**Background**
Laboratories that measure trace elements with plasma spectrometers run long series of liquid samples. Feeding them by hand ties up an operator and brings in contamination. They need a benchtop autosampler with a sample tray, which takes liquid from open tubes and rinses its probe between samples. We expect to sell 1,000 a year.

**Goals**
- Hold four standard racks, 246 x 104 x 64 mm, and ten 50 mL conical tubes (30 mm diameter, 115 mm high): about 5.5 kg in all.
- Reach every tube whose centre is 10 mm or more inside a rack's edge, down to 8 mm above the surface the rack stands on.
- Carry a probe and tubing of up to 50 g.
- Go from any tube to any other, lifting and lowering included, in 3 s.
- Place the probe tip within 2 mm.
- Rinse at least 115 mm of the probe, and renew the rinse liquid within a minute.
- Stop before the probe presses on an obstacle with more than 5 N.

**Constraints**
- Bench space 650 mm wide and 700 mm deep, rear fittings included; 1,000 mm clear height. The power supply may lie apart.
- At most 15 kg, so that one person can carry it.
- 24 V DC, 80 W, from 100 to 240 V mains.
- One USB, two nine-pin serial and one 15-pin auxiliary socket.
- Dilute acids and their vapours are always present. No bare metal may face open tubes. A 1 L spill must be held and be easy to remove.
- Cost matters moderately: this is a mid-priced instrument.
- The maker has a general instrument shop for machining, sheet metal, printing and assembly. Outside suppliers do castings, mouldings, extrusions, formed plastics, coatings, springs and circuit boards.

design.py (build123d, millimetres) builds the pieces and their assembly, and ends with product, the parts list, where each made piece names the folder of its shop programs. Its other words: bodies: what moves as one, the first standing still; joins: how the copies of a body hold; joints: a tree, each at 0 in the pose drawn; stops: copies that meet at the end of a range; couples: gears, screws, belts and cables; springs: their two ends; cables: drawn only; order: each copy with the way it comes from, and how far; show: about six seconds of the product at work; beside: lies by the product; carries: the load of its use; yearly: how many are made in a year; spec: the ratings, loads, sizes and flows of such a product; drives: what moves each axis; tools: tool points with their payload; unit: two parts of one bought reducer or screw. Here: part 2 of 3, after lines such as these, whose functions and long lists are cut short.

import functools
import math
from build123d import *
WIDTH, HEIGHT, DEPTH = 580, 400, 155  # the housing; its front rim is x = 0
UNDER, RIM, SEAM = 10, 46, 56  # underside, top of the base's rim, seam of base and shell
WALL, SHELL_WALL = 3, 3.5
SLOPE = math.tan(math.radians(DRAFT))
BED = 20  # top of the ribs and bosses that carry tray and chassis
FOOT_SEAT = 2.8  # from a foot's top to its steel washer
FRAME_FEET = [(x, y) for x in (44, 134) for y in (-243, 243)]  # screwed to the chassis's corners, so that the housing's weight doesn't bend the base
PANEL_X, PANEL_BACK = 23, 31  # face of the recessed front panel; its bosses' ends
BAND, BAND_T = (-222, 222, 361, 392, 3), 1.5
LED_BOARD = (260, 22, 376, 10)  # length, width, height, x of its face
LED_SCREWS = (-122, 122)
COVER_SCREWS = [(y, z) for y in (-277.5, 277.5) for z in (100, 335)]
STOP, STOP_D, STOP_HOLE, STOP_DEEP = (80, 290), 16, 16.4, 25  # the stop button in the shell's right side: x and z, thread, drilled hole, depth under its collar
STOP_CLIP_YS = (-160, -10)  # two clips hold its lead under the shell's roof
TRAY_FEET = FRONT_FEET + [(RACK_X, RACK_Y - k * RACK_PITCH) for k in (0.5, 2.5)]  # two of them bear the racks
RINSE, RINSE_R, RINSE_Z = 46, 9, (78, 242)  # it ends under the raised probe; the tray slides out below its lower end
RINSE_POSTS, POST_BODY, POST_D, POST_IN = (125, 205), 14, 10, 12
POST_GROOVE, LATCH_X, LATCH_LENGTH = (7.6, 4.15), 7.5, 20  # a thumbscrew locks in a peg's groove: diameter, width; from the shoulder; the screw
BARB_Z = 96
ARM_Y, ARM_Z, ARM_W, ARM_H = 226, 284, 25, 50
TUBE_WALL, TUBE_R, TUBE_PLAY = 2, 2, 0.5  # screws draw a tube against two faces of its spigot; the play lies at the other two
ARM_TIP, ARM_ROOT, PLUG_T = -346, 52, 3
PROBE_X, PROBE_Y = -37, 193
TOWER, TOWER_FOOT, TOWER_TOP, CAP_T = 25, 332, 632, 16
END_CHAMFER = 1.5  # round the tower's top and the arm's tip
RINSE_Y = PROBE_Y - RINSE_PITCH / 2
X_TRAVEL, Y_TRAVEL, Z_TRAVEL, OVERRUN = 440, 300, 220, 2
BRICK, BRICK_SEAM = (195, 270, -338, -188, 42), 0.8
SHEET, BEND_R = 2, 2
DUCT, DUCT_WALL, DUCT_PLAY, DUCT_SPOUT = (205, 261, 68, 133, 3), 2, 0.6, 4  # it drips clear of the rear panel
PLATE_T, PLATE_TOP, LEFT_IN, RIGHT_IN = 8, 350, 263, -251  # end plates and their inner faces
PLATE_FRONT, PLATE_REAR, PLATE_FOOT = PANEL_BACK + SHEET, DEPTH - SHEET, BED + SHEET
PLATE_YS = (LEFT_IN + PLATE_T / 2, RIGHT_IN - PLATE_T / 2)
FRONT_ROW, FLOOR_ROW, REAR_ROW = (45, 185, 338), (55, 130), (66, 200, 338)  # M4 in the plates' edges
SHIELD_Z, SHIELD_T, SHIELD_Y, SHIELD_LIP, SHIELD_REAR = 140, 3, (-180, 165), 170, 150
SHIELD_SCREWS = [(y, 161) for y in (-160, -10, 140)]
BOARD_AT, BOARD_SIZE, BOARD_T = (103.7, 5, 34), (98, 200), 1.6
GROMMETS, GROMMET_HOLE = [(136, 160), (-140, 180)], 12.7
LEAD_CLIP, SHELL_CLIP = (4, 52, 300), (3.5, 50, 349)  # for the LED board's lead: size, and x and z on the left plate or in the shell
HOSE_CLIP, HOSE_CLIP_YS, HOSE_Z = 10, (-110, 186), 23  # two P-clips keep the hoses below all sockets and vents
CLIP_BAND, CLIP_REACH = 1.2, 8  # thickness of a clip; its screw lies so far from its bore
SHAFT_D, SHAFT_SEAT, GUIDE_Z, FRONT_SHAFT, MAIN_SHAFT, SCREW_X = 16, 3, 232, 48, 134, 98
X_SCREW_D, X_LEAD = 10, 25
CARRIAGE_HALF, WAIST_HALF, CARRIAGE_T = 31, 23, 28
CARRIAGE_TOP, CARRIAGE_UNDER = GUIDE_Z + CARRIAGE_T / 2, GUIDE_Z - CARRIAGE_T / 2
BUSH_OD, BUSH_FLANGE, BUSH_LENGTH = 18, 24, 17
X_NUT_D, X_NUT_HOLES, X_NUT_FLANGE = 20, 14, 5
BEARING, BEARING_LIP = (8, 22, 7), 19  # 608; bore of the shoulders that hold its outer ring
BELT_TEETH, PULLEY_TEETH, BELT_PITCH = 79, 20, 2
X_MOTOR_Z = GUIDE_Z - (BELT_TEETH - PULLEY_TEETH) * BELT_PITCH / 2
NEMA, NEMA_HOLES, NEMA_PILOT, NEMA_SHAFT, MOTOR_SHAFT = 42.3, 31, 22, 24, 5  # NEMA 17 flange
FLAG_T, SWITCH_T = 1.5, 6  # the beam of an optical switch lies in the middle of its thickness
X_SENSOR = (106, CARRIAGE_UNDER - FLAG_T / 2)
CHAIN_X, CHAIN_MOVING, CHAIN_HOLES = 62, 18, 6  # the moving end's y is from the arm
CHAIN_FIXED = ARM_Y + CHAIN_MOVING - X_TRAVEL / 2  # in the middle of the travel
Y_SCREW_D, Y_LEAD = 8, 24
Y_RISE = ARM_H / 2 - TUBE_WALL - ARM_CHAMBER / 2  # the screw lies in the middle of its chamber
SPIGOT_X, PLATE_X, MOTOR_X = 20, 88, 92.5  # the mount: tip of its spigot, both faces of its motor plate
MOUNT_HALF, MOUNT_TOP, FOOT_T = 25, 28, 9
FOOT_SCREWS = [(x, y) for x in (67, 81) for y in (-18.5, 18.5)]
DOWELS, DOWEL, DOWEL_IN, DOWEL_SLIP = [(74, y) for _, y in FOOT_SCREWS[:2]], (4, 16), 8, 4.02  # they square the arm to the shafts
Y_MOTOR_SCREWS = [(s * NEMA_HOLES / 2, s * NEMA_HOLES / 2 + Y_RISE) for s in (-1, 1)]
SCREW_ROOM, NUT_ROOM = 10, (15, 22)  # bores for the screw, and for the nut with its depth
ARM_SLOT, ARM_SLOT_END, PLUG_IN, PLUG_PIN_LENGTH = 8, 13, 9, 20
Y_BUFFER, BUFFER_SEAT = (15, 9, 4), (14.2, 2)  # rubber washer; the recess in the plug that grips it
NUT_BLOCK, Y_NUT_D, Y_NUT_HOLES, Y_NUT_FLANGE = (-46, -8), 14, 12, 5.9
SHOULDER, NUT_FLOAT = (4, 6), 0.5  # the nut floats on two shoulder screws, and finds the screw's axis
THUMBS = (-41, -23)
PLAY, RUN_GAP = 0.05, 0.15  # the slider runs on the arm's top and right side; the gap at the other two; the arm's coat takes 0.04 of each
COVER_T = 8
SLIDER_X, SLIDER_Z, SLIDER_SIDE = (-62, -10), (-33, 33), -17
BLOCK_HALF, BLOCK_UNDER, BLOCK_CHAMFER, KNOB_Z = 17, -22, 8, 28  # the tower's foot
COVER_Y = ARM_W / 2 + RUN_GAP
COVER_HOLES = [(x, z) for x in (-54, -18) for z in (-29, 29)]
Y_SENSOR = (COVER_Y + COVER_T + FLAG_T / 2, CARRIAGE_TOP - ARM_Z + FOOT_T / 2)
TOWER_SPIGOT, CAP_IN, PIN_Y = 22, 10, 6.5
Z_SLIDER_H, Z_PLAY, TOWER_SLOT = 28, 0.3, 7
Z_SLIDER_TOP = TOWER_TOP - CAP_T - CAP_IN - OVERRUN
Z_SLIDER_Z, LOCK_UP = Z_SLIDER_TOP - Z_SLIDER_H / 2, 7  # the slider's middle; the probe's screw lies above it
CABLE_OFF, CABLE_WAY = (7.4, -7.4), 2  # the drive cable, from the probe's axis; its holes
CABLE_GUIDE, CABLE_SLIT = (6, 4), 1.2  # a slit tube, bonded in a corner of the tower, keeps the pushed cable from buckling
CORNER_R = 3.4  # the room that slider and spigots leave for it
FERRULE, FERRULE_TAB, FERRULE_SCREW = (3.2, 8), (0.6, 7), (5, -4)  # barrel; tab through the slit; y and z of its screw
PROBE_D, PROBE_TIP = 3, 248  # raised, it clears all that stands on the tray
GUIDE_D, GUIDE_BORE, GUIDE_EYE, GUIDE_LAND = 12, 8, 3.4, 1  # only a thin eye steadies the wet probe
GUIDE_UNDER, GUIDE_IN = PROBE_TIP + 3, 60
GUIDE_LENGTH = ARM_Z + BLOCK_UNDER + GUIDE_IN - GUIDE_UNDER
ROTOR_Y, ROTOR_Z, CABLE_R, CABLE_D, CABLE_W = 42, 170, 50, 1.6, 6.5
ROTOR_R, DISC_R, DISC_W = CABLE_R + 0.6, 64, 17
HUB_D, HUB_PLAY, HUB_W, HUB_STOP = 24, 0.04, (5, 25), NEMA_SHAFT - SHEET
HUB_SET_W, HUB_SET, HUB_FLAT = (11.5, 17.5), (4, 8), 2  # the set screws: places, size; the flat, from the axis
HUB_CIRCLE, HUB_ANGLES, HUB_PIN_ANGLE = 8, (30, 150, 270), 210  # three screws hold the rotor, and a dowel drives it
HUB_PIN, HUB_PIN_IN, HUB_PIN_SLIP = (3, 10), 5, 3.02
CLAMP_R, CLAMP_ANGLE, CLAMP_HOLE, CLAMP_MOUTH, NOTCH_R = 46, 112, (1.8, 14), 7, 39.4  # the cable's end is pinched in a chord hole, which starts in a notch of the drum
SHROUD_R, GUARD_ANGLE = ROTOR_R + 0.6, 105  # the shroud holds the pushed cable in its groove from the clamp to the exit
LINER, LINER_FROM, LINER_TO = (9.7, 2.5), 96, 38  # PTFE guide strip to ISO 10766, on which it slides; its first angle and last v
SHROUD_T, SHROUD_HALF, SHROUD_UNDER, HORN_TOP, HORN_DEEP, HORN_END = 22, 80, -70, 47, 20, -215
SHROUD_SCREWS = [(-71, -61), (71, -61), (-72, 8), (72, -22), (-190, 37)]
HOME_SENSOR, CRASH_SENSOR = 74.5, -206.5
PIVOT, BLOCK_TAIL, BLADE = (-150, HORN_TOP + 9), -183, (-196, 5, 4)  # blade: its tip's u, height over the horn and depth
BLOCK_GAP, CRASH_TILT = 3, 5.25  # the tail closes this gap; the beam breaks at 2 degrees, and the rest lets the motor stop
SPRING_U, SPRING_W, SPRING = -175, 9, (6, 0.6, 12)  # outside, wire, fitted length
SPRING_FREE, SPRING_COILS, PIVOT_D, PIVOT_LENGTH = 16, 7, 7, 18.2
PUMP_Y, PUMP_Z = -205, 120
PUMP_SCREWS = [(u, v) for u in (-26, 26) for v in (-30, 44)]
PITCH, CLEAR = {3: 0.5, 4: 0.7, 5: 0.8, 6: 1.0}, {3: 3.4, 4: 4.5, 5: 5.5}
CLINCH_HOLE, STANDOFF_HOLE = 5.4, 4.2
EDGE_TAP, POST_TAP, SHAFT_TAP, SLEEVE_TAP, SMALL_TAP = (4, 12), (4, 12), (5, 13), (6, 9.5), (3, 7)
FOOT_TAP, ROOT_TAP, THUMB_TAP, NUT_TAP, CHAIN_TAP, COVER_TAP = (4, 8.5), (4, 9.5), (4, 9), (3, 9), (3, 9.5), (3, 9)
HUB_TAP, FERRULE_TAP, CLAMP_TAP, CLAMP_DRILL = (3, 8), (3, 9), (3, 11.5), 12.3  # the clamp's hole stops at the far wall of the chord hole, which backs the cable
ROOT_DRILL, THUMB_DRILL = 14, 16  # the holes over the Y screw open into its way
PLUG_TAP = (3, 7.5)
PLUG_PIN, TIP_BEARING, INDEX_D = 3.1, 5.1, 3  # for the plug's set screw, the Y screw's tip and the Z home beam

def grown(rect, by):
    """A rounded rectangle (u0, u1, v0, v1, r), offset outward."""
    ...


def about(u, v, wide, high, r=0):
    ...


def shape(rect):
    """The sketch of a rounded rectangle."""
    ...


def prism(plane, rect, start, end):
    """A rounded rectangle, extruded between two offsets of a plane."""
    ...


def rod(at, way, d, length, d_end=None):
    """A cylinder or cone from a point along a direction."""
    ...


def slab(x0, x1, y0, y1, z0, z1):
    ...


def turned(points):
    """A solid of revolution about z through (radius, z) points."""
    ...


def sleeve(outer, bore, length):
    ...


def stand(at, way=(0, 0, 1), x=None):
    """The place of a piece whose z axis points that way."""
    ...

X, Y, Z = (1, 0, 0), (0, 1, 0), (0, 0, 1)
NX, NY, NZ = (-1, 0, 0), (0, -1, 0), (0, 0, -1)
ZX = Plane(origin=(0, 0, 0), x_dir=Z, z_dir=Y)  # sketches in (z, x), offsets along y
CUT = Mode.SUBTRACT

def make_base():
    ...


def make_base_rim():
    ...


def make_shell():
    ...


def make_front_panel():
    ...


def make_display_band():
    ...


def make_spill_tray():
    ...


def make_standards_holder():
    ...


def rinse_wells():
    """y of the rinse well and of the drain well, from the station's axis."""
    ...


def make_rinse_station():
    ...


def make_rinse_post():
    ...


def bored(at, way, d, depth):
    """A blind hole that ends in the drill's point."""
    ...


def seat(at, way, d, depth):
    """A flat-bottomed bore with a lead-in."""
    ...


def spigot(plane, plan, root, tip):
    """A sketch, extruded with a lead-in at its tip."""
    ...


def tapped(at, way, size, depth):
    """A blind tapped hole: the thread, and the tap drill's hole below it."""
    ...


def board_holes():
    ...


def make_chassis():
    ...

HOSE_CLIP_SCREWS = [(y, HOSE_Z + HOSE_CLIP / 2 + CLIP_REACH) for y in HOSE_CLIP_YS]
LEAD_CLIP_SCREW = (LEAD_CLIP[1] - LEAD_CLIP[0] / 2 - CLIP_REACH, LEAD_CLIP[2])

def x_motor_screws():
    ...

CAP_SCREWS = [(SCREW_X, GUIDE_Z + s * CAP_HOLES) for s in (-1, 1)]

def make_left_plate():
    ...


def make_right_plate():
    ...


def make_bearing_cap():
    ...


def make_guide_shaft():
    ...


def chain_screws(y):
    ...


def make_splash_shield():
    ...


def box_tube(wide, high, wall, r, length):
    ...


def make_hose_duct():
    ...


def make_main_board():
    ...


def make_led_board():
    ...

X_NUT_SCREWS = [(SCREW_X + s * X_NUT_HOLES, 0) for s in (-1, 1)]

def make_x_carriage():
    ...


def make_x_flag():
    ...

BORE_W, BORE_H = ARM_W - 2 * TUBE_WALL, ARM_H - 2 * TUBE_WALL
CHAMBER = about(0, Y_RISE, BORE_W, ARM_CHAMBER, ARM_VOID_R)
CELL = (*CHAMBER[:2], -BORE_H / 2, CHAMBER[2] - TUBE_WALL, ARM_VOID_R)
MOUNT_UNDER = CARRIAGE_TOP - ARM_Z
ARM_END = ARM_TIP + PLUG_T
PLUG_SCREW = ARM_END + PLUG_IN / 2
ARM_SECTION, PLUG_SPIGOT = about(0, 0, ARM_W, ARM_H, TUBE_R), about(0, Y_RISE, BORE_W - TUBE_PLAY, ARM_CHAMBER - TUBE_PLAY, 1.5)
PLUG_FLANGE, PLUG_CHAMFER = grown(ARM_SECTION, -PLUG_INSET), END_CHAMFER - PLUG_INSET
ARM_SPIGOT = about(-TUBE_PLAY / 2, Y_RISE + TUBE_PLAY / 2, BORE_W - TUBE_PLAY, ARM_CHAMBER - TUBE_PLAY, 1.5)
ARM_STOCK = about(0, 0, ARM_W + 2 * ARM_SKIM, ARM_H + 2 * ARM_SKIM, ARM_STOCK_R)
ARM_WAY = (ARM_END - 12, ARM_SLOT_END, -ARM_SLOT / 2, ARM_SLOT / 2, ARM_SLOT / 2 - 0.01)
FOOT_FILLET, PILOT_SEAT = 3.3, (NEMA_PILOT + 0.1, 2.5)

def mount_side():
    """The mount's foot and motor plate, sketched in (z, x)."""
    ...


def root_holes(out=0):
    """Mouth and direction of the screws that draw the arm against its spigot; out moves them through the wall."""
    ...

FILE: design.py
def make_arm_mount():
    with BuildPart() as mount:
        with BuildSketch(ZX):
            add(mount_side())
        extrude(amount=MOUNT_HALF, both=True)
        add(slab(ARM_ROOT, PLATE_X, -ARM_W / 2, ARM_W / 2, MOUNT_UNDER, MOUNT_TOP))
        add(spigot(Plane.YZ, shape(ARM_SPIGOT), ARM_ROOT, SPIGOT_X))
        add(seat((MOTOR_X, 0, Y_RISE), NX, *PILOT_SEAT), mode=CUT)
        add(rod((MOTOR_X, 0, Y_RISE), NX, SCREW_ROOM, MOTOR_X - SPIGOT_X), mode=CUT)
        for y, z in Y_MOTOR_SCREWS:
            add(rod((MOTOR_X, y, z), NX, CLEAR[3], MOTOR_X - PLATE_X), mode=CUT)
        for x, y in FOOT_SCREWS:
            add(rod((x, y, MOUNT_UNDER), Z, CLEAR[4], FOOT_T), mode=CUT)
        for x, y in DOWELS:
            add(seat((x, y, MOUNT_UNDER), Z, DOWEL_SLIP, FOOT_T), mode=CUT)
        for at, along in root_holes():
            add(tapped(at, along, *ROOT_TAP), mode=CUT)
            add(bored(at, along, 3.3, ROOT_DRILL), mode=CUT)
        add(tapped((ARM_ROOT, *Y_SENSOR), X, *SMALL_TAP), mode=CUT)
    return mount.part


def arm_section():
    """The extrusion, sketched in (y, z): the screw's chamber over a closed cell."""
    with BuildSketch() as section:
        add(shape(ARM_STOCK))
        for void in (CHAMBER, CELL):
            add(shape(void), mode=CUT)
    return section.sketch


def make_arm():
    with BuildPart() as arm:
        with BuildSketch(Plane.YZ.offset(ARM_END)):
            add(arm_section())
        extrude(amount=ARM_ROOT - ARM_END)
        add(spigot(Plane.YZ, shape(about(0, 0, ARM_W, ARM_H)), ARM_ROOT, ARM_END), mode=Mode.INTERSECT)  # the skimmed faces, with a lead-in for the slider at the tip
        add(prism(Plane.XY, ARM_WAY, 0, ARM_H), mode=CUT)
        for at, along in root_holes(TUBE_WALL):
            add(rod(at, along, CLEAR[4], TUBE_WALL), mode=CUT)
        add(rod((PLUG_SCREW, 0, 0), NZ, PLUG_PIN, ARM_H), mode=CUT)
    return arm.part


def make_arm_plug():
    with BuildPart() as plug:
        add(prism(Plane.XY, PLUG_FLANGE, -PLUG_T, 0))
        chamfer(plug.edges().group_by(Axis.Z)[0], PLUG_CHAMFER)
        add(spigot(Plane.XY, shape(PLUG_SPIGOT), 0, PLUG_IN))
        add(rod((0, Y_RISE, PLUG_IN), NZ, TIP_BEARING, PLUG_IN + 0.5), mode=CUT)  # the screw's tip runs here
        add(rod((0, Y_RISE, PLUG_IN), NZ, *BUFFER_SEAT), mode=CUT)
        add(tapped((0, PLUG_SPIGOT[2], PLUG_IN / 2), Y, *PLUG_TAP), mode=CUT)
    return plug.part


NUT_PLAN, NUT_TONGUE = (*NUT_BLOCK, TUBE_PLAY - BORE_W / 2, BORE_W / 2 - TUBE_PLAY, 2), (*NUT_BLOCK, 0.2 - ARM_SLOT / 2, ARM_SLOT / 2 - 0.2, 3.7)
NUT_UNDER, NUT_SHOULDER, NUT_TOP = CHAMBER[2] + TUBE_PLAY, CHAMBER[3] - TUBE_PLAY, ARM_H / 2 + PLAY


def make_nut_block():
    front, rear = NUT_BLOCK
    with BuildPart() as block:
        add(prism(Plane.XY, NUT_PLAN, NUT_UNDER, NUT_SHOULDER))
        add(prism(Plane.XY, NUT_TONGUE, NUT_SHOULDER, NUT_TOP))
        add(bored((rear, 0, Y_RISE), NX, *NUT_ROOM), mode=CUT)
        add(rod((rear, 0, Y_RISE), NX, SCREW_ROOM, rear - front), mode=CUT)
        for s in (-1, 1):
            add(tapped((rear, 0, s * Y_NUT_HOLES + Y_RISE), NX, *NUT_TAP), mode=CUT)
        for x in THUMBS:
            add(tapped((x, 0, NUT_TOP), NZ, *THUMB_TAP), mode=CUT)
            add(bored((x, 0, NUT_TOP), NZ, 3.3, THUMB_DRILL), mode=CUT)
    return block.part


TOWER_Y, BLOCK_TOP = PROBE_Y - ARM_Y, TOWER_FOOT - ARM_Z
KNOB_WAY = (-math.sqrt(0.5), -math.sqrt(0.5), 0)
KNOB_SEAT = (2 * BLOCK_HALF - BLOCK_CHAMFER) * math.sqrt(0.5)
TOWER_BORE = TOWER - 2 * TUBE_WALL
SPIGOT_TOP = BLOCK_TOP + TOWER_SPIGOT
CHANNEL = (-ARM_W / 2 - PLAY, -ARM_H / 2 - RUN_GAP, ARM_H / 2 + PLAY)  # side, bottom, top


def knob_point(r):
    return (PROBE_X + r * KNOB_WAY[0], TOWER_Y + r * KNOB_WAY[1], KNOB_Z)


def cable_corner(by=0.0):
    """The corner of the tower that holds the cable's guide, grown by a play."""
    return grown((CABLE_OFF[0] - CORNER_R, TOWER, -TOWER, CABLE_OFF[1] + CORNER_R, CORNER_R), by)


def in_tower(rect, play):
    """The plan of a piece that goes in the tower, clear of the cable's guide."""
    with BuildSketch() as plan:
        add(shape(rect))
        add(shape(cable_corner(play)), mode=CUT)
        fillet([v for v in plan.vertices() if v.X > 0 > v.Y and (abs(v.X - rect[1]) < 0.01 or abs(v.Y - rect[2]) < 0.01)], rect[4])
    return plan.sketch


def tower_spigot():
    return in_tower(about(TUBE_PLAY / 2, TUBE_PLAY / 2, TOWER_BORE - TUBE_PLAY, TOWER_BORE - TUBE_PLAY, 1), TUBE_PLAY)


def spigot_holes():
    """Mouth and direction of the two screws that draw the tower against a corner of its spigot."""
    z = BLOCK_TOP + TOWER_SPIGOT / 2
    return [((PROBE_X + TOWER_BORE / 2, TOWER_Y + PIN_Y, z), NX), ((PROBE_X - PIN_Y, TOWER_Y + TOWER_BORE / 2, z), NY)]


def slider_side():
    """The outline of the slider and its cover, sketched in (z, x)."""
    return shape((*SLIDER_Z, *SLIDER_X, 3))


def make_y_slider():
    right = TOWER_Y - BLOCK_HALF
    with BuildPart() as slider:
        with BuildSketch(ZX.offset(SLIDER_SIDE)):
            add(slider_side())
        extrude(amount=COVER_Y - SLIDER_SIDE)
        add(slab(SLIDER_X[0] - 1, 0, CHANNEL[0], 20, *CHANNEL[1:]), mode=CUT)
        with BuildSketch(Plane.XY.offset(BLOCK_UNDER)):
            front, rear = PROBE_X - BLOCK_HALF, PROBE_X + BLOCK_HALF
            Polygon((front + BLOCK_CHAMFER, right), (rear, right), (rear, SLIDER_SIDE), (front, SLIDER_SIDE), (front, right + BLOCK_CHAMFER), align=None)
        extrude(amount=BLOCK_TOP - BLOCK_UNDER)
        add(spigot(Plane((PROBE_X, TOWER_Y, 0)), tower_spigot(), BLOCK_TOP, SPIGOT_TOP))
        add(bored((PROBE_X, TOWER_Y, BLOCK_UNDER), Z, GUIDE_D + 0.1, GUIDE_IN), mode=CUT)
        add(rod((PROBE_X, TOWER_Y, 0), Z, GUIDE_BORE, SPIGOT_TOP), mode=CUT)
        add(rod(knob_point(0), KNOB_WAY, 4, 30), mode=CUT)
        for at, along in spigot_holes():
            add(tapped(at, along, *SMALL_TAP), mode=CUT)
        for x in THUMBS:
            add(rod((x, 0, 0), Z, CLEAR[4], 50), mode=CUT)
        for x, z in COVER_HOLES:
            add(tapped((x, COVER_Y, z), NY, *COVER_TAP), mode=CUT)
    return slider.part


def make_slider_cover():
    with BuildPart() as cover:
        with BuildSketch():
            add(slider_side())
            with Locations(*[(z, x) for x, z in COVER_HOLES]):
                Circle(CLEAR[3] / 2, mode=CUT)
        extrude(amount=COVER_T)
    return cover.part


def make_y_flag():
    x = COVER_HOLES[-1][0]
    with BuildPart() as flag:
        with BuildSketch():
            add(shape((*SLIDER_Z, x - 6, SLIDER_X[1], 3)))
            add(shape((-23, -8, x, ARM_ROOT - SWITCH_T / 2, 1)))
            with Locations(*[(z, x) for _, z in COVER_HOLES[2:]]):
                Circle(CLEAR[3] / 2, mode=CUT)
        extrude(amount=FLAG_T)
    return flag.part


# ======================================================================== tower; origins on the probe's axis
TOWER_LENGTH = TOWER_TOP - CAP_T - TOWER_FOOT
TOWER_PINS = (TOWER_SPIGOT / 2, TOWER_LENGTH - CAP_IN / 2)
LOCK_Z = Z_SLIDER_Z + LOCK_UP
TOWER_WAY = (LOCK_Z - TOWER_FOOT - Z_TRAVEL - TOWER_SLOT, LOCK_Z - TOWER_FOOT + TOWER_SLOT, -TOWER_SLOT / 2, TOWER_SLOT / 2, TOWER_SLOT / 2 - 0.01)
Z_SLIDER_W = TOWER_BORE - 0.4
TAB_X, TAB_ROOM = CABLE_OFF[0] - FERRULE_TAB[0] / 2, FERRULE_TAB[1] + 0.2  # floor and width of the slider's recess for the terminal


def make_tower():
    with BuildPart() as tower:
        add(box_tube(TOWER, TOWER, TUBE_WALL, TUBE_R, TOWER_LENGTH))
        add(prism(ZX, TOWER_WAY, -TOWER, 0), mode=CUT)
        for z in TOWER_PINS:
            add(rod((0, PIN_Y, z), X, CLEAR[3], TOWER), mode=CUT)
        add(rod((-PIN_Y, 0, TOWER_PINS[0]), Y, CLEAR[3], TOWER), mode=CUT)
    return tower.part


def make_cable_guide():
    with BuildPart() as guide:
        with BuildSketch():
            Circle(CABLE_GUIDE[0] / 2)
            Circle(CABLE_GUIDE[1] / 2, mode=CUT)
            Rectangle(CABLE_SLIT, CABLE_GUIDE[0], align=(Align.CENTER, Align.MIN), mode=CUT)
        extrude(amount=TOWER_LENGTH)
    return guide.part


def make_tower_cap():
    with BuildPart() as cap:
        add(prism(Plane.XY, about(0, 0, TOWER, TOWER, TUBE_R), 0, CAP_T))
        chamfer(cap.edges().group_by(Axis.Z)[-1], END_CHAMFER)
        add(spigot(Plane.XY, tower_spigot(), 0, -CAP_IN))
        add(rod((0, 0, CAP_T), NZ, CLEAR[3], CAP_T + CAP_IN), mode=CUT)  # for the sample tube
        add(tapped((*CABLE_OFF, CAP_T), NZ, *SLEEVE_TAP), mode=CUT)
        add(rod((*CABLE_OFF, CAP_T), NZ, CABLE_WAY, CAP_T), mode=CUT)
        add(tapped((TOWER_BORE / 2, PIN_Y, -CAP_IN / 2), NX, *SMALL_TAP), mode=CUT)
    return cap.part


def z_slider_plan():
    return in_tower(about(0, 0, Z_SLIDER_W, Z_SLIDER_W, 1.5), Z_PLAY)


def make_z_slider():
    half, side, (y, z) = Z_SLIDER_H / 2, Z_SLIDER_W / 2, FERRULE_SCREW
    with BuildPart() as slider:
        extrude(z_slider_plan(), amount=half, both=True)
        add(rod((0, 0, half), NZ, PROBE_D + 0.1, Z_SLIDER_H), mode=CUT)
        add(prism(Plane.YZ, about(0, z, TOWER, TAB_ROOM), TAB_X, TOWER), mode=CUT)
        add(tapped((TAB_X, y, z), NX, *FERRULE_TAP), mode=CUT)
        add(tapped((0, -side, LOCK_UP), Y, 3, side + 1), mode=CUT)
    return slider.part


GUIDE_DRILLED = GUIDE_LENGTH - GUIDE_LAND - 0.3 * (GUIDE_BORE - GUIDE_EYE)


def make_probe_guide():
    with BuildPart() as guide:
        add(sleeve(GUIDE_D, GUIDE_EYE, GUIDE_LENGTH))
        add(bored((0, 0, GUIDE_LENGTH), NZ, GUIDE_BORE, GUIDE_DRILLED), mode=CUT)
    return guide.part


# ======================================================================== Z drive, in (u, v, w)
def polar(r, angle):
    return (r * math.cos(math.radians(angle)), r * math.sin(math.radians(angle)))


CLAMP = polar(CLAMP_R, CLAMP_ANGLE)
CLAMP_PLANE = Plane.XY.rotated((0, 0, CLAMP_ANGLE))  # x points to the clamp, and y along the chord hole
CLAMP_NOTCH = (NOTCH_R, DISC_R, -DISC_R, -CLAMP_MOUTH, 3)
INDEX_HOLE = (DISC_R - 3.5, 3)
ROTOR_FACE, ROTOR_END, BOSS_R = 3, 30, 17
HUB_SCREWS, HUB_DOWEL = [polar(HUB_CIRCLE, angle) for angle in HUB_ANGLES], polar(HUB_CIRCLE, HUB_PIN_ANGLE)
HUB_R, HUB_EDGE, HUB_REAMED = (HUB_D - HUB_PLAY) / 2, 0.8, HUB_STOP - HUB_W[0] - 0.1
GROOVE_R, GROOVE_W = CABLE_R - CABLE_D / 2, 2
NOTCH_W = CABLE_W + 3.5
DISC_ROOM = (2 * DISC_R + 2, DISC_W - 5.5)  # the shroud's recess: diameter, floor
LINER_R, LINER_ROOM, LINER_SLOT = SHROUD_R + LINER[1], LINER[0] + 0.1, 5
SPRING_SEAT, SPRING_CUP = SPRING[0] + 1, 2
SPRING_WELL = SPRING[2] - SPRING_CUP - BLOCK_GAP


def chord_hole():
    """Mouth and direction of the hole that takes the cable's end."""
    return tuple(CLAMP_PLANE.from_local_coords((CLAMP_R, -CLAMP_MOUTH, CABLE_W))), tuple(CLAMP_PLANE.y_dir)


def make_rotor_hub():
    near, far = HUB_W
    with BuildPart() as hub:
        add(rod((0, 0, near), Z, 2 * HUB_R, far - near))
        chamfer(hub.edges().filter_by(GeomType.CIRCLE), HUB_EDGE)
        add(seat((0, 0, near), Z, MOTOR_SHAFT, HUB_REAMED), mode=CUT)
        add(rod((0, 0, near), Z, MOTOR_SHAFT - 0.2, HUB_STOP - near), mode=CUT)
        for w in HUB_SET_W:
            add(rod((0, 0, w), Y, HUB_SET[0], HUB_D), mode=CUT)
        for u, v in HUB_SCREWS:
            add(tapped((u, v, far), NZ, *HUB_TAP), mode=CUT)
        add(seat((*HUB_DOWEL, far), NZ, HUB_PIN[0], HUB_PIN_IN), mode=CUT)
        add(bored((*HUB_DOWEL, far), NZ, HUB_PIN[0] - 0.2, HUB_PIN_IN + 1.5), mode=CUT)
    return hub.part


def make_z_rotor():
    a, b, near, far = DISC_W - 1, DISC_W + 1, CABLE_W - GROOVE_W / 2, CABLE_W + GROOVE_W / 2
    with BuildPart() as rotor:
        add(turned([(0, ROTOR_FACE), (ROTOR_R, ROTOR_FACE), (ROTOR_R, near), (GROOVE_R, near), (GROOVE_R, far), (ROTOR_R, far),
                    (ROTOR_R, a), (DISC_R, a), (DISC_R, b), (BOSS_R, b), (BOSS_R, ROTOR_END), (0, ROTOR_END)]))
        add(seat((0, 0, ROTOR_FACE), Z, HUB_D, HUB_W[1] - ROTOR_FACE), mode=CUT)
        for u, v in HUB_SCREWS:
            add(rod((u, v, ROTOR_END), NZ, CLEAR[3], ROTOR_END - HUB_W[1]), mode=CUT)
        add(seat((*HUB_DOWEL, HUB_W[1]), Z, HUB_PIN_SLIP, ROTOR_END - HUB_W[1]), mode=CUT)
        add(prism(CLAMP_PLANE, CLAMP_NOTCH, 0, NOTCH_W), mode=CUT)
        add(bored(*chord_hole(), *CLAMP_HOLE), mode=CUT)
        add(rod((*CLAMP, b), NZ, *CLAMP_TAP), mode=CUT)
        add(bored((*CLAMP, b), NZ, 2.5, CLAMP_DRILL), mode=CUT)
        add(rod((*INDEX_HOLE, b), NZ, INDEX_D, 2), mode=CUT)
    return rotor.part


def shroud_outline():
    r, neck = SHROUD_R, (-SHROUD_HALF, HORN_TOP - HORN_DEEP)
    with BuildSketch() as outline:
        Polygon((-SHROUD_HALF, SHROUD_UNDER), (SHROUD_HALF, SHROUD_UNDER), (SHROUD_HALF, 0), (-r, 0), (-r, HORN_TOP), (HORN_END, HORN_TOP), (HORN_END, neck[1]), neck, align=None)
        with BuildSketch(mode=Mode.PRIVATE) as guard:
            Polygon((0, -1), (2 * DISC_R, -1), polar(2 * DISC_R, GUARD_ANGLE / 2), polar(2 * DISC_R, GUARD_ANGLE), (0, 0), align=None)
            Circle(DISC_R, mode=Mode.INTERSECT)
        add(guard.sketch)
        fillet([v for v in outline.vertices() if (round(v.X), round(v.Y)) in (neck, (DISC_R, 0)) or round(v.Y) == SHROUD_UNDER], 6.5)
        Circle(r, mode=CUT)
    return outline.sketch


def liner_line(r):
    """The liner's run at a radius: clockwise round the rotor from the guard's end, and up the horn."""
    with BuildLine() as line:
        ThreePointArc(polar(r, LINER_FROM), (0, -r), (-r, 0))
        Line((-r, 0), (-r, LINER_TO))
    return line.wire()


def liner_plan(inner):
    with BuildSketch() as plan:
        with BuildLine():
            near, far = liner_line(inner), liner_line(LINER_R)
            add([near, far])
            for end in (0, 1):
                Line(near @ end, far @ end)
        make_face()
    return plan.sketch


def liner_pocket():
    """The strip's bed, a slot that is open to the rotor and to the wall."""
    middle = liner_line(LINER_R - LINER_SLOT / 2)
    with BuildSketch() as pocket:
        add(liner_plan(LINER_R - LINER_SLOT))
        with Locations(middle @ 0, middle @ 1):
            Circle(LINER_SLOT / 2)
    return pocket.sketch


def make_rotor_shroud():
    with BuildPart() as shroud:
        extrude(shroud_outline(), amount=SHROUD_T, dir=Z)
        add(rod((0, 0, DISC_ROOM[1]), Z, DISC_ROOM[0], SHROUD_T), mode=CUT)
        add(slab(SHROUD_R, SHROUD_HALF, 0, HORN_TOP, DISC_ROOM[1], SHROUD_T), mode=CUT)  # room for the home switch
        extrude(liner_pocket(), amount=LINER_ROOM, dir=Z, mode=CUT)
        for u, v in SHROUD_SCREWS:
            add(rod((u, v, 0), Z, CLEAR[4], SHROUD_T), mode=CUT)
        add(tapped((HOME_SENSOR, 0, DISC_W), NY, *SMALL_TAP), mode=CUT)
        add(tapped((CRASH_SENSOR, HORN_TOP, DISC_W), NY, *SMALL_TAP), mode=CUT)
        add(rod((SPRING_U, HORN_TOP, SPRING_W), NY, SPRING_SEAT, SPRING_WELL), mode=CUT)
    return shroud.part


def shroud_liner():
    with BuildPart() as liner:
        extrude(liner_plan(SHROUD_R), amount=LINER[0], dir=Z)
    return liner.part


BLOCK_W = (0.2, DISC_W + 0.8)
BLOCK_V = (HORN_TOP + BLOCK_GAP, HORN_TOP + 22)


def guide_block_outline(blade=False):
    (low, high), (tip, over, deep), heel, nose = BLOCK_V, BLADE, -CABLE_R - 12, 7 - CABLE_R
    with BuildSketch() as outline:
        Polygon((BLOCK_TAIL, low), (heel, low), (heel + BLOCK_GAP, HORN_TOP), (nose - 4, HORN_TOP), (nose, HORN_TOP + 5), (nose, high), (BLOCK_TAIL, high), align=None)
        if blade:
            Polygon((BLOCK_TAIL, low), (BLOCK_TAIL, HORN_TOP + over + deep), (tip, HORN_TOP + over + deep), (tip, HORN_TOP + over), align=None)
            fillet([v for v in outline.vertices() if abs(v.X - BLOCK_TAIL) < 0.01 and low + 1 < v.Y < high - 1], 2.8)
        fillet([v for v in outline.vertices() if abs(v.X - heel) < 0.01], 2.8)
    return outline.sketch


def make_guide_block():
    with BuildPart() as block:
        for blade, w in ((False, BLOCK_W[0]), (True, DISC_W - 1)):
            with BuildSketch(Plane.XY.offset(w)):
                add(guide_block_outline(blade))
            extrude(amount=BLOCK_W[1] - w)
        add(rod((*PIVOT, 0), Z, PIVOT_D + 0.1, 20), mode=CUT)
        add(tapped((-CABLE_R, BLOCK_V[1], CABLE_W), NY, *SLEEVE_TAP), mode=CUT)
        add(rod((-CABLE_R, HORN_TOP, CABLE_W), Y, CABLE_WAY, 10), mode=CUT)
        add(rod((SPRING_U, BLOCK_V[0], SPRING_W), Y, SPRING_SEAT, SPRING_CUP), mode=CUT)
    return block.part


def make_crash_spring():
    outer, wire, fitted = SPRING
    return sleeve(outer, outer - 2 * wire, fitted)


# ======================================================================== bought parts
def socket_hole(top, across, deep):
    with BuildPart() as socket:
        with BuildSketch(Plane.XY.offset(top)):
            RegularPolygon(across / 2, 6, major_radius=False)
        extrude(amount=-deep)
    return socket.part


def shank(d, length):
    return [(0, -length), (0.38 * d, -length), (d / 2, 0.12 * d - length), (d / 2, 0)]


@functools.cache
def cap_screw(d, length):  # ISO 4762
    head = {3: 5.5, 5: 8.5}[d] / 2
    return turned(shank(d, length) + [(head, 0), (head, 0.9 * d), (head - 0.1 * d, d), (0, d)]) - socket_hole(d, {3: 2.5, 5: 4}[d], 0.55 * d)


@functools.cache
def button_screw(d, length):  # ISO 7380
    head, high = 0.95 * d, 0.55 * d
    return turned(shank(d, length) + [(head, 0), (head, 0.15 * high), (0.86 * d, 0.4 * high), (0.4 * d, high), (0, high)]) - socket_hole(high, {3: 2, 4: 2.5}[d], 0.33 * d)


def pan_head(body, d, head, high):
    with BuildPart() as screw:
        add(turned(body + [(head / 2, 0), (head / 2, 0.45 * high), (0.29 * head, high), (0, high)]))
        with Locations((0, 0, high)):
            Box(0.8 * d, 0.2 * d, high, mode=CUT)
            Box(0.2 * d, 0.8 * d, high, mode=CUT)
    return screw.part


@functools.cache
def pan_screw(length):  # ISO 7045, M3
    return pan_head(shank(3, length), 3, 5.6, 2.4)


@functools.cache
def tapping_screw(d, length):
    return pan_head([(0, -length), (0.1 * d, -length), (d / 2, 0.8 * d - length), (d / 2, 0)], d, 1.9 * d, 0.83 * d)


def set_screw(length, d=3):  # ISO 4026
    return turned(shank(d, length) + [(0, 0)]) - socket_hole(0, d / 2, d / 2)


def hex_nut(d, across, high):
    with BuildPart() as nut:
        with BuildSketch():
            RegularPolygon(across / 2, 6, major_radius=False)
            Circle(d / 2, mode=CUT)
        extrude(amount=high)
    return nut.part


def lock_nut(d, across, hexagon, high):  # ISO 10511
    return hex_nut(d, across, hexagon) + turned([(d / 2, hexagon), (0.47 * across, hexagon), (0.4 * across, high), (d / 2, high)])


def knurled(d, high, start):
    with BuildPart() as head:
        add(rod((0, 0, start), Z, d, high))
        chamfer(head.edges().group_by(Axis.Z)[-1], 0.8)
        with PolarLocations(d / 2 + 0.25, 12):
            Cylinder(0.7, 4 * (abs(start) + high), mode=CUT)
    return head.part


def thumb_screw(d, length, head, high):
    return knurled(head, high, 0) + turned(shank(d, length) + [(0, 0)])


def collar_screw():  # DIN 464, M3 x 12
    return knurled(12, 2.5, 5) + turned(shank(3, 12) + [(3, 0), (3, 5), (0, 5)])


def shoulder_screw():  # M3; the shoulder stands on z = 0
    d, length = SHOULDER
    return turned(shank(3, 7) + [(d / 2, 0), (d / 2, length), (3.5, length), (3.5, length + 3), (0, length + 3)]) - socket_hole(length + 3, 2, 1.5)


def dowel_pin(d, length):  # ISO 2338
    r = d / 2
    return turned([(0, 0), (r - 0.4, 0), (r, 0.4), (r, length - 0.4), (r - 0.4, length), (0, length)])


def p_clip(d):
    """The cable runs along y over x = 0, the screw is at +x."""
    r, screw = d / 2 + CLIP_BAND, d / 2 + CLIP_REACH
    with BuildPart() as clip:
        add(prism(Plane.XY, (0, screw + 5, -5, 5, 0), 0, 2 * CLIP_BAND))
        fillet(clip.edges().filter_by(Axis.Z).group_by(Axis.X)[-1], 4)
        add(rod((0, -5, r), Y, 2 * r - 0.02, 10))
        add(rod((0, -5, r), Y, d, 10), mode=CUT)
        add(rod((screw, 0, 0), Z, 4.4, 3), mode=CUT)
    return clip.part


def adhesive_clip(d):
    """The cable runs along y, and snaps in from above."""
    with BuildPart() as clip:
        add(prism(Plane.XY, about(0, 0, 16, 12, 2), 0, CLIP_BAND))
        add(rod((0, -4, CLIP_BAND + d / 2), Y, d + 2, 8))
        add(rod((0, -4, CLIP_BAND + d / 2), Y, d, 8), mode=CUT)
        add(slab(-0.35 * d, 0.35 * d, -4, 4, CLIP_BAND + d / 2, 3 * d), mode=CUT)
    return clip.part


def head_cap():
    """It covers the head of an M4 button screw, and plugs into its hexagon."""
    return turned([(3.9, 0), (4.7, 0), (4.7, 2.2), (3.9, 3), (0, 3), (0, 2.2), (3.9, 2.2)]) + socket_hole(2.6, 2.5, 1.6)


def clinch_nut():  # M4
    return turned([(2, -0.9), (CLINCH_HOLE / 2, -0.9), (CLINCH_HOLE / 2, 0), (3.95, 0), (3.95, 2), (2, 2)])


def motor_block(top, tall):
    with BuildPart() as block:
        add(slab(-NEMA / 2, NEMA / 2, -NEMA / 2, NEMA / 2, top - tall, top))
        chamfer(block.edges().filter_by(Axis.Z), 4.5)
    return block.part


def motor_holes():
    return [(a * NEMA_HOLES / 2, b * NEMA_HOLES / 2) for a in (-1, 1) for b in (-1, 1)]


def motor_caps(length, shaft=MOTOR_SHAFT):
    """Both end bells of a NEMA 17 stepper, with the keyed socket for its lead at -y."""
    with BuildPart() as caps:
        add(motor_block(0, 8))
        add(rod((0, 0, 0), Z, NEMA_PILOT, 2))
        add(rod((0, 0, 2), NZ, shaft + 0.2, 9), mode=CUT)
        for x, y in motor_holes():
            add(rod((x, y, 0), NZ, 3, 4.5), mode=CUT)
        add(motor_block(9 - length, 9))
        add(slab(-8, 8, -NEMA / 2 - 5, -NEMA / 2, 1 - length, 8 - length))
    return caps.part


def motor_stack(length):
    return motor_block(-8, length - 17)


def motor_shaft():
    return turned([(0, -6.8), (2.5, -6.8), (2.5, NEMA_SHAFT - 0.3), (2.2, NEMA_SHAFT), (0, NEMA_SHAFT)]) - slab(-3, 3, 2, 3, NEMA_SHAFT - 15, NEMA_SHAFT)


def pulley(bore, phase):
    """GT2, 20 teeth, for a 6 mm belt."""
    with BuildSketch() as groove:
        Polygon((0.3, 0.68), (-0.75, 0.56), (-0.75, -0.56), (0.3, -0.68), align=None)
    with BuildPart() as wheel:
        add(rod((0, 0, 0), Z, 16, 8))
        with BuildSketch(Plane.XY.offset(8)):
            Circle(6.11)
            with PolarLocations(6.11, PULLEY_TEETH, start_angle=phase):
                add(groove.sketch, mode=CUT)
        extrude(amount=7)
        add(rod((0, 0, 15), Z, 16, 1))
        add(rod((0, 0, 0), Z, bore, 16), mode=CUT)
        add(rod((0, 0, 3.5), Y, 3, 9), mode=CUT)
    return wheel.part


def belt():
    """GT2, 6 wide, round two equal pulleys that lie along x."""
    r, span = PULLEY_TEETH * BELT_PITCH / (2 * math.pi), GUIDE_Z - X_MOTOR_Z

    def along(s, h):
        side, s = divmod(s, span + math.pi * r)
        t = math.pi / 2 - max(s - span, 0) / r
        x, y = min(s, span) + (r + h) * math.cos(t), (r + h) * math.sin(t)
        return (span - x, -y) if side % 2 else (x, y)

    tooth = [(-0.65, -0.254), (-0.3, -0.95), (0.3, -0.95), (0.65, -0.254)]
    with BuildPart() as loop:
        with BuildSketch():
            with Locations((span / 2, 0)):
                SlotCenterToCenter(span, 2 * r + 0.75)
            Polygon(*[along((k + 0.5) * BELT_PITCH + u, h) for k in range(BELT_TEETH) for u, h in tooth][::-1], align=None, mode=CUT)
        extrude(amount=3, both=True)
    return loop.part


def x_screw():
    """z is the product's y. A journal with an M8 end at the left, one with a flat for the pulley at the right."""
    r, left, right = X_SCREW_D / 2, LEFT_IN + 1, RIGHT_IN
    body = turned([(0, right - 26), (3.5, right - 26), (4, right - 25.5), (4, right), (r, right), (r, left), (4, left), (4, left + 17.5), (3.5, left + 18), (0, left + 18)])
    return body - slab(-4, 4, -5, -3.5, right - 26, right - 9)


def y_screw():
    """z is the product's x. The screw is the motor's own shaft, and runs in its thrust bearings."""
    r, tip, root = Y_SCREW_D / 2, ARM_END + PLUG_IN + 0.5, MOTOR_X + 6.8
    return turned([(0, tip - 9), (2, tip - 9), (2.5, tip - 8.5), (2.5, tip), (r, tip), (r, root), (0, root)])

def lead_nut(screw, body, length, holes, flange, hole=CLEAR[3]):
    """A flanged polymer nut; the flange lies over z = 0, the body below."""
    with BuildPart() as nut:
        with BuildSketch():
            SlotOverall(2 * holes + 8, body + 2)
            with Locations((-holes, 0), (holes, 0)):
                Circle(hole / 2, mode=CUT)
        extrude(amount=flange)
        add(rod((0, 0, 0), NZ, body - 0.05, length))
        add(rod((0, 0, flange), NZ, screw + 0.1, length + flange), mode=CUT)
    return nut.part


def flanged_bush():
    bore, r, flange, tip = SHAFT_D / 2, BUSH_OD / 2, BUSH_FLANGE / 2, 1 - BUSH_LENGTH
    return turned([(bore, tip), (r - 0.45, tip), (r, tip + 0.8), (r, 0), (flange, 0), (flange, 1), (bore, 1)])


def slotted_switch():
    """Its screw lies along z, and its fork opens toward +x."""
    with BuildPart() as switch:
        add(slab(-4.5, 17.5, -5.2, 5.2, 0, SWITCH_T))
        add(slab(8.5, 18, -1.7, 1.7, 0, SWITCH_T), mode=CUT)
        add(rod((0, 0, 0), Z, 3.2, SWITCH_T), mode=CUT)
    return switch.part


def chain_end():
    with BuildPart() as link:
        add(prism(Plane.YZ, (-13, 13, 0, 13, 0), -9, 9))
        fillet(link.edges().filter_by(Axis.X).group_by(Axis.Z)[-1], 5)
        add(slab(-7, 7, -14, 14, 2, 14), mode=CUT)
        for s in (-1, 1):
            add(rod((0, s * CHAIN_HOLES, 0), Z, 3.4, 2), mode=CUT)
    return link.part


def sleeve_nut():
    """An M6 fitting that grips the end of the cable's sleeve."""
    return knurled(9, 12, 0) + rod((0, 0, 0), NZ, 6, 8) - rod((0, 0, 12), NZ, 4.6, 10) - rod((0, 0, 2), NZ, CABLE_WAY, 10)


def ferrule():
    """A flag terminal that is crimped on the drive cable; its tab lies along y."""
    (d, length), (t, wide), eye = FERRULE, FERRULE_TAB, FERRULE_SCREW[0] - CABLE_OFF[1]
    with BuildPart() as terminal:
        add(prism(Plane.YZ, (0, eye + wide / 2, -wide / 2, wide / 2, 1), -t / 2, t / 2))
        add(rod((0, 0, -length / 2), Z, d, length))
        add(rod((0, 0, -length / 2), Z, CABLE_D, length), mode=CUT)
        add(rod((-t, eye, 0), X, 3.2, 2 * t), mode=CUT)
    return terminal.part


def pivot_sleeve():
    return sleeve(PIVOT_D, 4.2, PIVOT_LENGTH) + Pos(0, 0, PIVOT_LENGTH) * sleeve(11, 4.2, 1.5)


def hose_barb():
    body = turned([(0, -10), (2.5, -10), (2.5, 0), (1.7, 0), (1.7, 7), (2.1, 7), (1.5, 11), (0, 11)])
    return body + hex_nut(3, 8, 3) - rod((0, 0, -10), Z, 2, 21)


def rubber_foot():
    return turned([(2.15, 0), (2.15, -FOOT_SEAT), (4.5, -FOOT_SEAT), (4.5, -UNDER), (7.6, -UNDER), (8.6, 1 - UNDER), (10, 0)])


def grommet():
    """An open snap bushing; a switch's plug passes through it."""
    r = GROMMET_HOLE / 2 - 0.05
    with BuildPart() as bushing:
        add(turned([(4.75, -8.7), (r - 0.4, -8.7), (r, -8), (r, 0), (7.35, 0), (7.35, 1), (6.75, 1.6), (4.75, 1.6)]))
        add(slab(-9, 9, -2.6, 2.6, -7.7, 0), mode=CUT)
        add(turned([(r - 1, -8), (r, -8), (r + 0.55, -SHEET), (r - 0.4, -SHEET)]) & slab(-9, 9, -2, 2, -9, 0))  # two fingers in these windows
    return bushing.part


def dc_socket():
    with BuildPart() as body:
        add(turned([(0, -14), (6, -14), (6, 0), (6.9, 0), (6.9, 1.5), (6.4, 2), (2.8, 2), (2.8, -8), (0, -8)]))
        for y in (-3, 3):
            add(slab(-1.1, 1.1, y - 0.2, y + 0.2, -18.5, -14))
    return body.part


def stop_button():
    """Its collar lies on z = 0, the threaded body below."""
    r = STOP_D / 2
    return turned([(0, -STOP_DEEP), (r, -STOP_DEEP), (r, 0), (12, 0), (12, 3), (r, 3), (r, 8), (15, 10), (15, 16), (12, 19), (0, 19)])


def rocker_switch():
    with BuildPart() as switch:
        add(prism(Plane.XY, about(0, 0, 21, 15, 1), 0, 2))
        add(slab(-9.5, 9.5, -6.35, 6.35, -12.5, 0))
        with BuildSketch(Plane.XZ):
            Polygon((-8, 2), (8, 2), (8, 5), (0, 2.8), (-8, 2.6), align=None)
            for s in (-1, 1):  # snap wedges
                Polygon(*[(s * 9.4, -SHEET), (s * 10.2, -SHEET - 0.1), (s * 9.4, -8)][::-s], align=None)
        extrude(amount=5, both=True)
        for x in (0, 7):
            add(slab(x - 0.4, x + 0.4, -2.4, 2.4, -20, -12.5))
    return switch.part


def power_brick():
    x0, x1, y0, y1, high = BRICK
    with BuildPart() as brick:
        add(prism(Plane.XY, about(0, 0, x1 - x0, y1 - y0, 7), 0, high))
        fillet(brick.edges().group_by(Axis.Z)[-1], 4)
        add(Pos(0, 0, high / 2) * box_tube(x1 - x0, y1 - y0, BRICK_SEAM, 7, BRICK_SEAM), mode=CUT)
        add(rod((12, (y0 - y1) / 2, high / 2), NY, 20, 34, 10))  # the mains plug in its inlet
        add(rod((0, (y1 - y0) / 2, high / 2), Y, 9, 14, 6))
    return brick.part


PUMP_TUBES, PUMP_BORES = (14, 26), (2, 3)  # w and bore of the rinse and the drain channel; the drain is the faster
PUMP_WALL, PUMP_TRACK, PUMP_GAP, PUMP_ROLLER = 1, 20.5, 1.7, 10  # both tubes have one wall, so one gap between roller and shoe shuts both


def pump_head():
    with BuildPart() as head:
        add(prism(Plane.XY, (-33, 33, -37, 51, 4), 0, 4))
        add(prism(Plane.XY, (21, 33, -24, 24, 2), 4, 36))  # tube stop
        add(prism(Plane.XY, (-10, 33, -10, 10, 9), 36, 40))  # cheek with the outer bearing
        add(prism(Plane.XY, (-33, -24, 27, 39, 2), 4, 37))  # post of the tension screw
        add(rod((0, 0, 0), Z, 6.2, 40), mode=CUT)
        add(rod((-33, 33, 30), X, 5, 9), mode=CUT)
        for u, v in PUMP_SCREWS:
            add(rod((u, v, 0), Z, 4.5, 4), mode=CUT)
        for w in PUMP_TUBES:
            for v in (-18, 18):
                add(rod((33, v, w), X, 4.2, 10, 3))
    return head.part


def pump_shoe():
    with BuildPart() as shoe:
        with BuildSketch(Plane.XY.offset(4)):
            Circle(27)
            add(shape((-9, 0, 20, 40, 3)))
            Circle(PUMP_TRACK, mode=CUT)
            add(shape((0, 40, -40, 45, 0)), mode=CUT)
        extrude(amount=31)
    return shoe.part


def pump_tubes():
    with BuildPart() as tubes:
        for w, bore in zip(PUMP_TUBES, PUMP_BORES):
            r = PUMP_TRACK - bore / 2 - PUMP_WALL
            with BuildLine(Plane.XY.offset(w)) as path:
                Line((21, r), (0, r))
                ThreePointArc((0, r), (-r, 0), (0, -r))
                Line((0, -r), (21, -r))
            with BuildSketch(Plane(origin=(21, r, w), z_dir=X)):
                Circle(bore / 2 + PUMP_WALL)
                Circle(bore / 2, mode=CUT)
            sweep(path=path.line)
    return tubes.part


def pump_rotor():
    with BuildPart() as rotor:
        add(rod((0, 0, 0), Z, 6, 39))
        for w in (5, 32):
            add(rod((0, 0, w), Z, 38, 3))
        for angle in range(0, 360, 90):
            add(rod((*polar(PUMP_TRACK - PUMP_GAP - PUMP_ROLLER / 2, angle), 8), Z, PUMP_ROLLER, 24))
    return rotor.part


def pump_screw():
    return knurled(14, 20, 0) + rod((0, 0, 0), NZ, 5, 57)


# ======================================================================== places
def rear(u, v, w):
    """A point of the Z drive."""
    return (DEPTH + w, ROTOR_Y + u, ROTOR_Z + v)


def pump(u, v, w):
    return (DEPTH + w, PUMP_Y + u, PUMP_Z + v)


def on_arm(x, y, z):
    return (x, ARM_Y + y, ARM_Z + z)


def on_probe(z, dx=0, dy=0):
    return (PROBE_X + dx, PROBE_Y + dy, z)


LEFT_OUT, RIGHT_OUT = LEFT_IN + PLATE_T, RIGHT_IN - PLATE_T
Y_AXIS_Z = ARM_Z + Y_RISE
SHELL_CLIP_Y = WIDTH / 2 - SHELL_WALL - (DEPTH - SHELL_CLIP[1]) * SLOPE
ROOF_CLIP_Z = HEIGHT - SHELL_WALL - (DEPTH - SHELL_CLIP[1]) * SLOPE
BOARD_TOP = BOARD_AT[2] + BOARD_T
SHIELD_TOP = SHIELD_Z + SHIELD_T
X_MOTOR_L, Y_MOTOR_L, Z_MOTOR_L = 48, 34, 60
PROBE_TOP = Z_SLIDER_TOP + 1

if __name__ == "__main__":
    arm = Pos(0, ARM_Y, ARM_Z)
    drive = stand(rear(0, 0, 0), X, Y)
    pumping = stand(pump(0, 0, 0), X, Y)
    x_motor = stand((SCREW_X, RIGHT_IN, X_MOTOR_Z), NY, Z)
    y_motor = stand((MOTOR_X, ARM_Y, Y_AXIS_Z), NX, NZ)
    z_motor = stand((PLATE_REAR, ROTOR_Y, ROTOR_Z), X, NZ)  # its socket looks to the right, clear of the splash shield
    x_pulleys = [stand((SCREW_X, RIGHT_OUT - 1, z), NY, Z) for z in (X_MOTOR_Z, GUIDE_Z)]
    bearings = [stand((SCREW_X, LEFT_OUT, GUIDE_Z), NY), stand((SCREW_X, RIGHT_OUT, GUIDE_Z), Y)]
    switches = [stand((X_SENSOR[0], LEFT_IN, X_SENSOR[1]), NY, NX), stand(on_arm(ARM_ROOT, *Y_SENSOR), NX, Z),
                stand(rear(HOME_SENSOR, 0, DISC_W), Z, NY), stand(rear(CRASH_SENSOR, HORN_TOP, DISC_W), Z, Y)]
    clip_screws = [stand((LEAD_CLIP_SCREW[0], LEFT_OUT, LEAD_CLIP_SCREW[1]), Y), *[stand((DEPTH, y, z), X) for y, z in HOSE_CLIP_SCREWS]]
    shell_clips = [stand((SHELL_CLIP[1], SHELL_CLIP_Y, SHELL_CLIP[2]), (SLOPE, -1, 0), (1, SLOPE, 0)),
                   *[stand((SHELL_CLIP[1], y, ROOF_CLIP_Z), (SLOPE, 0, -1), (1, 0, SLOPE)) for y in STOP_CLIP_YS]]
    plate_faces = ((LEFT_OUT, 1), (RIGHT_OUT, -1))
    cap, shaft, post, switch, bush, link = make_bearing_cap(), make_guide_shaft(), make_rinse_post(), slotted_switch(), flanged_bush(), chain_end()
    foot, nut, standoff, barb, fitting, eyelet = rubber_foot(), clinch_nut(), sleeve(STANDOFF_HOLE, 3, BOARD_AT[2] - BED), hose_barb(), sleeve_nut(), grommet()
    x_buffer, y_buffer, grub, thumb = sleeve(BUSH_FLANGE, SHAFT_D + 0.5, 3), sleeve(*Y_BUFFER), set_screw(4), thumb_screw(4, 16, 10, 8)
    anchor_nut, dowel, shoulder = lock_nut(3, 5.5, 2.4, 4), dowel_pin(*DOWEL), shoulder_screw()
    outer_ring, inner_ring = sleeve(BEARING[1], 12.5, BEARING[2]), sleeve(12.5, BEARING[0], BEARING[2])
    assembly = Compound(children=[
        Location() * make_base(),  # Base-1
        Location() * make_base_rim(),  # Base rim-1
        Location() * make_shell(),  # Shell-1
        Location() * make_front_panel(),  # Front panel-1
        stand((0, 0, (BAND[2] + BAND[3]) / 2), X, Y) * make_display_band(),  # Display band-1
        stand((LED_BOARD[3] + BOARD_T, 0, LED_BOARD[2]), NX, NY) * make_led_board(),  # LED board-1
        *[stand((LED_BOARD[3] + BOARD_T, y, LED_BOARD[2]), X) * tapping_screw(2.2, 6.5) for y in LED_SCREWS],  # LED screw
        *[stand((PLATE_FRONT, y, z), X) * tapping_screw(3.5, 19) for y, z in COVER_SCREWS],  # Cover screw
        *[Pos(x, y, UNDER) * foot for x, y in TRAY_FEET + FRAME_FEET],  # Foot
        *[stand((x, y, UNDER - FOOT_SEAT), NZ) * tapping_screw(3.5, 13) for x, y in TRAY_FEET],  # Foot screw
        *[stand((x, y, UNDER - FOOT_SEAT), NZ) * button_screw(4, 20) for x, y in FRAME_FEET],  # Rear foot screw
        Location() * make_spill_tray(),  # Spill tray-1
        Location() * make_standards_holder(),  # Standards holder-1
        Pos(PROBE_X, RINSE_Y, 0) * make_rinse_station(),  # Rinse station-1
        *[stand((PANEL_X, RINSE_Y, z), NX) * post for z in RINSE_POSTS],  # Rinse post
        stand((PROBE_X + RINSE / 2 - LATCH_X, RINSE_Y + POST_GROOVE[0] / 2 + LATCH_LENGTH, RINSE_POSTS[1]), Y) * thumb_screw(4, LATCH_LENGTH, 10, 8),  # Station thumbscrew-1
        *[stand((PLATE_FRONT, RINSE_Y, z), X) * button_screw(4, 20) for z in RINSE_POSTS],  # Post screw
        *[stand((PROBE_X + RINSE / 2, RINSE_Y + y, BARB_Z), X) * barb for y in rinse_wells()],  # Hose barb
        Location() * make_chassis(),  # Chassis-1
        *[Pos(x, y, PLATE_FOOT) * nut for x, y in FRAME_FEET],  # Floor nut
        *[stand((PANEL_BACK, y, z), NX) * nut for y, z in SHIELD_SCREWS],  # Shield nut
        *[Pos(x, y, BED) * standoff for x, y in board_holes()],  # Standoff
        Pos(BOARD_AT) * make_main_board(),  # Main board-1
        *[Pos(x, y, BOARD_TOP) * button_screw(3, 6) for x, y in board_holes()],  # Board screw
        Location() * make_splash_shield(),  # Splash shield-1
        *[stand((PLATE_FRONT + SHIELD_T, y, z), X) * button_screw(4, 8) for y, z in SHIELD_SCREWS],  # Shield screw
        stand((PANEL_X + WALL, (DUCT[0] + DUCT[1]) / 2, (DUCT[2] + DUCT[3]) / 2), X, Y) * make_hose_duct(),  # Hose duct-1
        stand((0, LEFT_OUT, 0), NY, X) * make_left_plate(),  # Left plate-1
        stand((0, RIGHT_IN, 0), NY, X) * make_right_plate(),  # Right plate-1
        stand((LEAD_CLIP[1], LEFT_OUT, LEAD_CLIP[2]), Y, NX) * p_clip(LEAD_CLIP[0]),  # Lead clip-1
        *[place * adhesive_clip(SHELL_CLIP[0]) for place in shell_clips],  # Shell clip
        *[stand((DEPTH, y, HOSE_Z), X, Z) * p_clip(HOSE_CLIP) for y in HOSE_CLIP_YS],  # Hose clip
        *[place * Pos(0, 0, 2 * CLIP_BAND) * button_screw(4, 10) for place in clip_screws],  # Clip screw
        *[stand((PANEL_BACK, y, z), NX) * button_screw(4, 12) for y in PLATE_YS for z in FRONT_ROW],  # Wall screw
        *[stand((x, y, BED), NZ) * button_screw(4, 12) for y in PLATE_YS for x in FLOOR_ROW],  # Plate screw
        *[stand((x, RIGHT_IN - SHAFT_SEAT, GUIDE_Z), Y) * shaft for x in (FRONT_SHAFT, MAIN_SHAFT)],  # Guide shaft
        *[stand((x, y, GUIDE_Z), (0, s, 0)) * cap_screw(5, 16) for y, s in plate_faces for x in (FRONT_SHAFT, MAIN_SHAFT)],  # Shaft screw
        *[stand((MAIN_SHAFT, y, GUIDE_Z), way) * x_buffer for y, way in ((LEFT_IN, NY), (RIGHT_IN, Y))],  # X buffer
        *[place * outer_ring for place in bearings],  # Bearing outer ring
        *[place * inner_ring for place in bearings],  # Bearing inner ring
        *[stand((SCREW_X, y, GUIDE_Z), (0, s, 0), X) * cap for y, s in plate_faces],  # Bearing cap
        *[stand((x, y + s * SHEET, z), (0, s, 0)) * cap_screw(3, 8) for y, s in plate_faces for x, z in CAP_SCREWS],  # Cap screw
        stand((SCREW_X, 0, GUIDE_Z), Y, Z) * x_screw(),  # X screw-1
        stand((SCREW_X, LEFT_OUT, GUIDE_Z), Y) * lock_nut(8, 13, 6.8, 9.2),  # Bearing nut-1
        x_motor * motor_caps(X_MOTOR_L),  # X motor-1
        x_motor * motor_stack(X_MOTOR_L),  # X motor stack-1
        x_motor * motor_shaft(),  # X motor shaft-1
        *[stand((x, RIGHT_OUT, z), NY) * cap_screw(3, 12) for x, z in x_motor_screws()],  # X motor screw
        x_pulleys[0] * pulley(5, 9),  # Motor pulley-1
        x_pulleys[1] * pulley(8, 0),  # Screw pulley-1
        *[place * stand((0, r + 4, 3.5), Y) * grub for place, r in zip(x_pulleys, (2, 3.5))],  # Pulley screw
        x_pulleys[0] * Pos(0, 0, 11.5) * belt(),  # Belt-1
        Pos(0, ARM_Y, GUIDE_Z) * make_x_carriage(),  # X carriage-1
        *[stand((x, ARM_Y + s * CARRIAGE_HALF, GUIDE_Z), (0, s, 0)) * bush for x, s in ((MAIN_SHAFT, 1), (MAIN_SHAFT, -1), (FRONT_SHAFT, -1))],  # Bush
        stand((SCREW_X, ARM_Y - WAIST_HALF, GUIDE_Z), NY, X) * lead_nut(X_SCREW_D, X_NUT_D, 25, X_NUT_HOLES, X_NUT_FLANGE),  # X nut-1
        *[stand((x, ARM_Y - WAIST_HALF - X_NUT_FLANGE, GUIDE_Z), NY) * cap_screw(3, 12) for x, _ in X_NUT_SCREWS],  # X nut screw
        Pos(0, ARM_Y, CARRIAGE_UNDER - FLAG_T) * make_x_flag(),  # X flag-1
        *[Pos(CHAIN_X, CHAIN_FIXED, SHIELD_TOP) * link, stand((CHAIN_X, ARM_Y + CHAIN_MOVING, CARRIAGE_UNDER - FLAG_T), NZ, X) * link],  # Chain end
        *[Pos(x, y, SHIELD_TOP + 2) * cap_screw(3, 10) for x, y in chain_screws(CHAIN_FIXED)],  # Anchor screw
        *[stand((x, y, SHIELD_Z), NZ) * anchor_nut for x, y in chain_screws(CHAIN_FIXED)],  # Anchor nut
        *[stand((x, ARM_Y + y, CARRIAGE_UNDER - FLAG_T - 2), NZ) * cap_screw(3, 12) for x, y in chain_screws(CHAIN_MOVING)],  # Chain screw
        *[place * switch for place in switches],  # Optical switch
        *[place * Pos(0, 0, SWITCH_T) * cap_screw(3, 12) for place in switches],  # Switch screw
        *[Pos(x, ARM_Y + y, CARRIAGE_TOP - DOWEL_IN) * dowel for x, y in DOWELS],  # Mount dowel
        arm * make_arm_mount(),  # Arm mount-1
        *[Pos(x, ARM_Y + y, CARRIAGE_TOP + FOOT_T) * button_screw(4, 16) for x, y in FOOT_SCREWS],  # Mount screw
        y_motor * motor_caps(Y_MOTOR_L, Y_SCREW_D),  # Y motor-1
        y_motor * motor_stack(Y_MOTOR_L),  # Y motor stack-1
        *[stand(on_arm(PLATE_X, y, z), NX) * cap_screw(3, 8) for y, z in Y_MOTOR_SCREWS],  # Y motor screw
        stand((0, ARM_Y, Y_AXIS_Z), X, Z) * y_screw(),  # Y screw-1
        arm * make_arm(),  # Arm-1
        *[stand(on_arm(*at), -Vector(along)) * button_screw(4, 10) for at, along in root_holes(TUBE_WALL)],  # Arm screw
        *[stand(on_arm(*at), -Vector(along)) * head_cap() for at, along in root_holes(TUBE_WALL)],  # Head cap
        stand(on_arm(ARM_END, 0, 0), X, Y) * make_arm_plug(),  # Arm plug-1
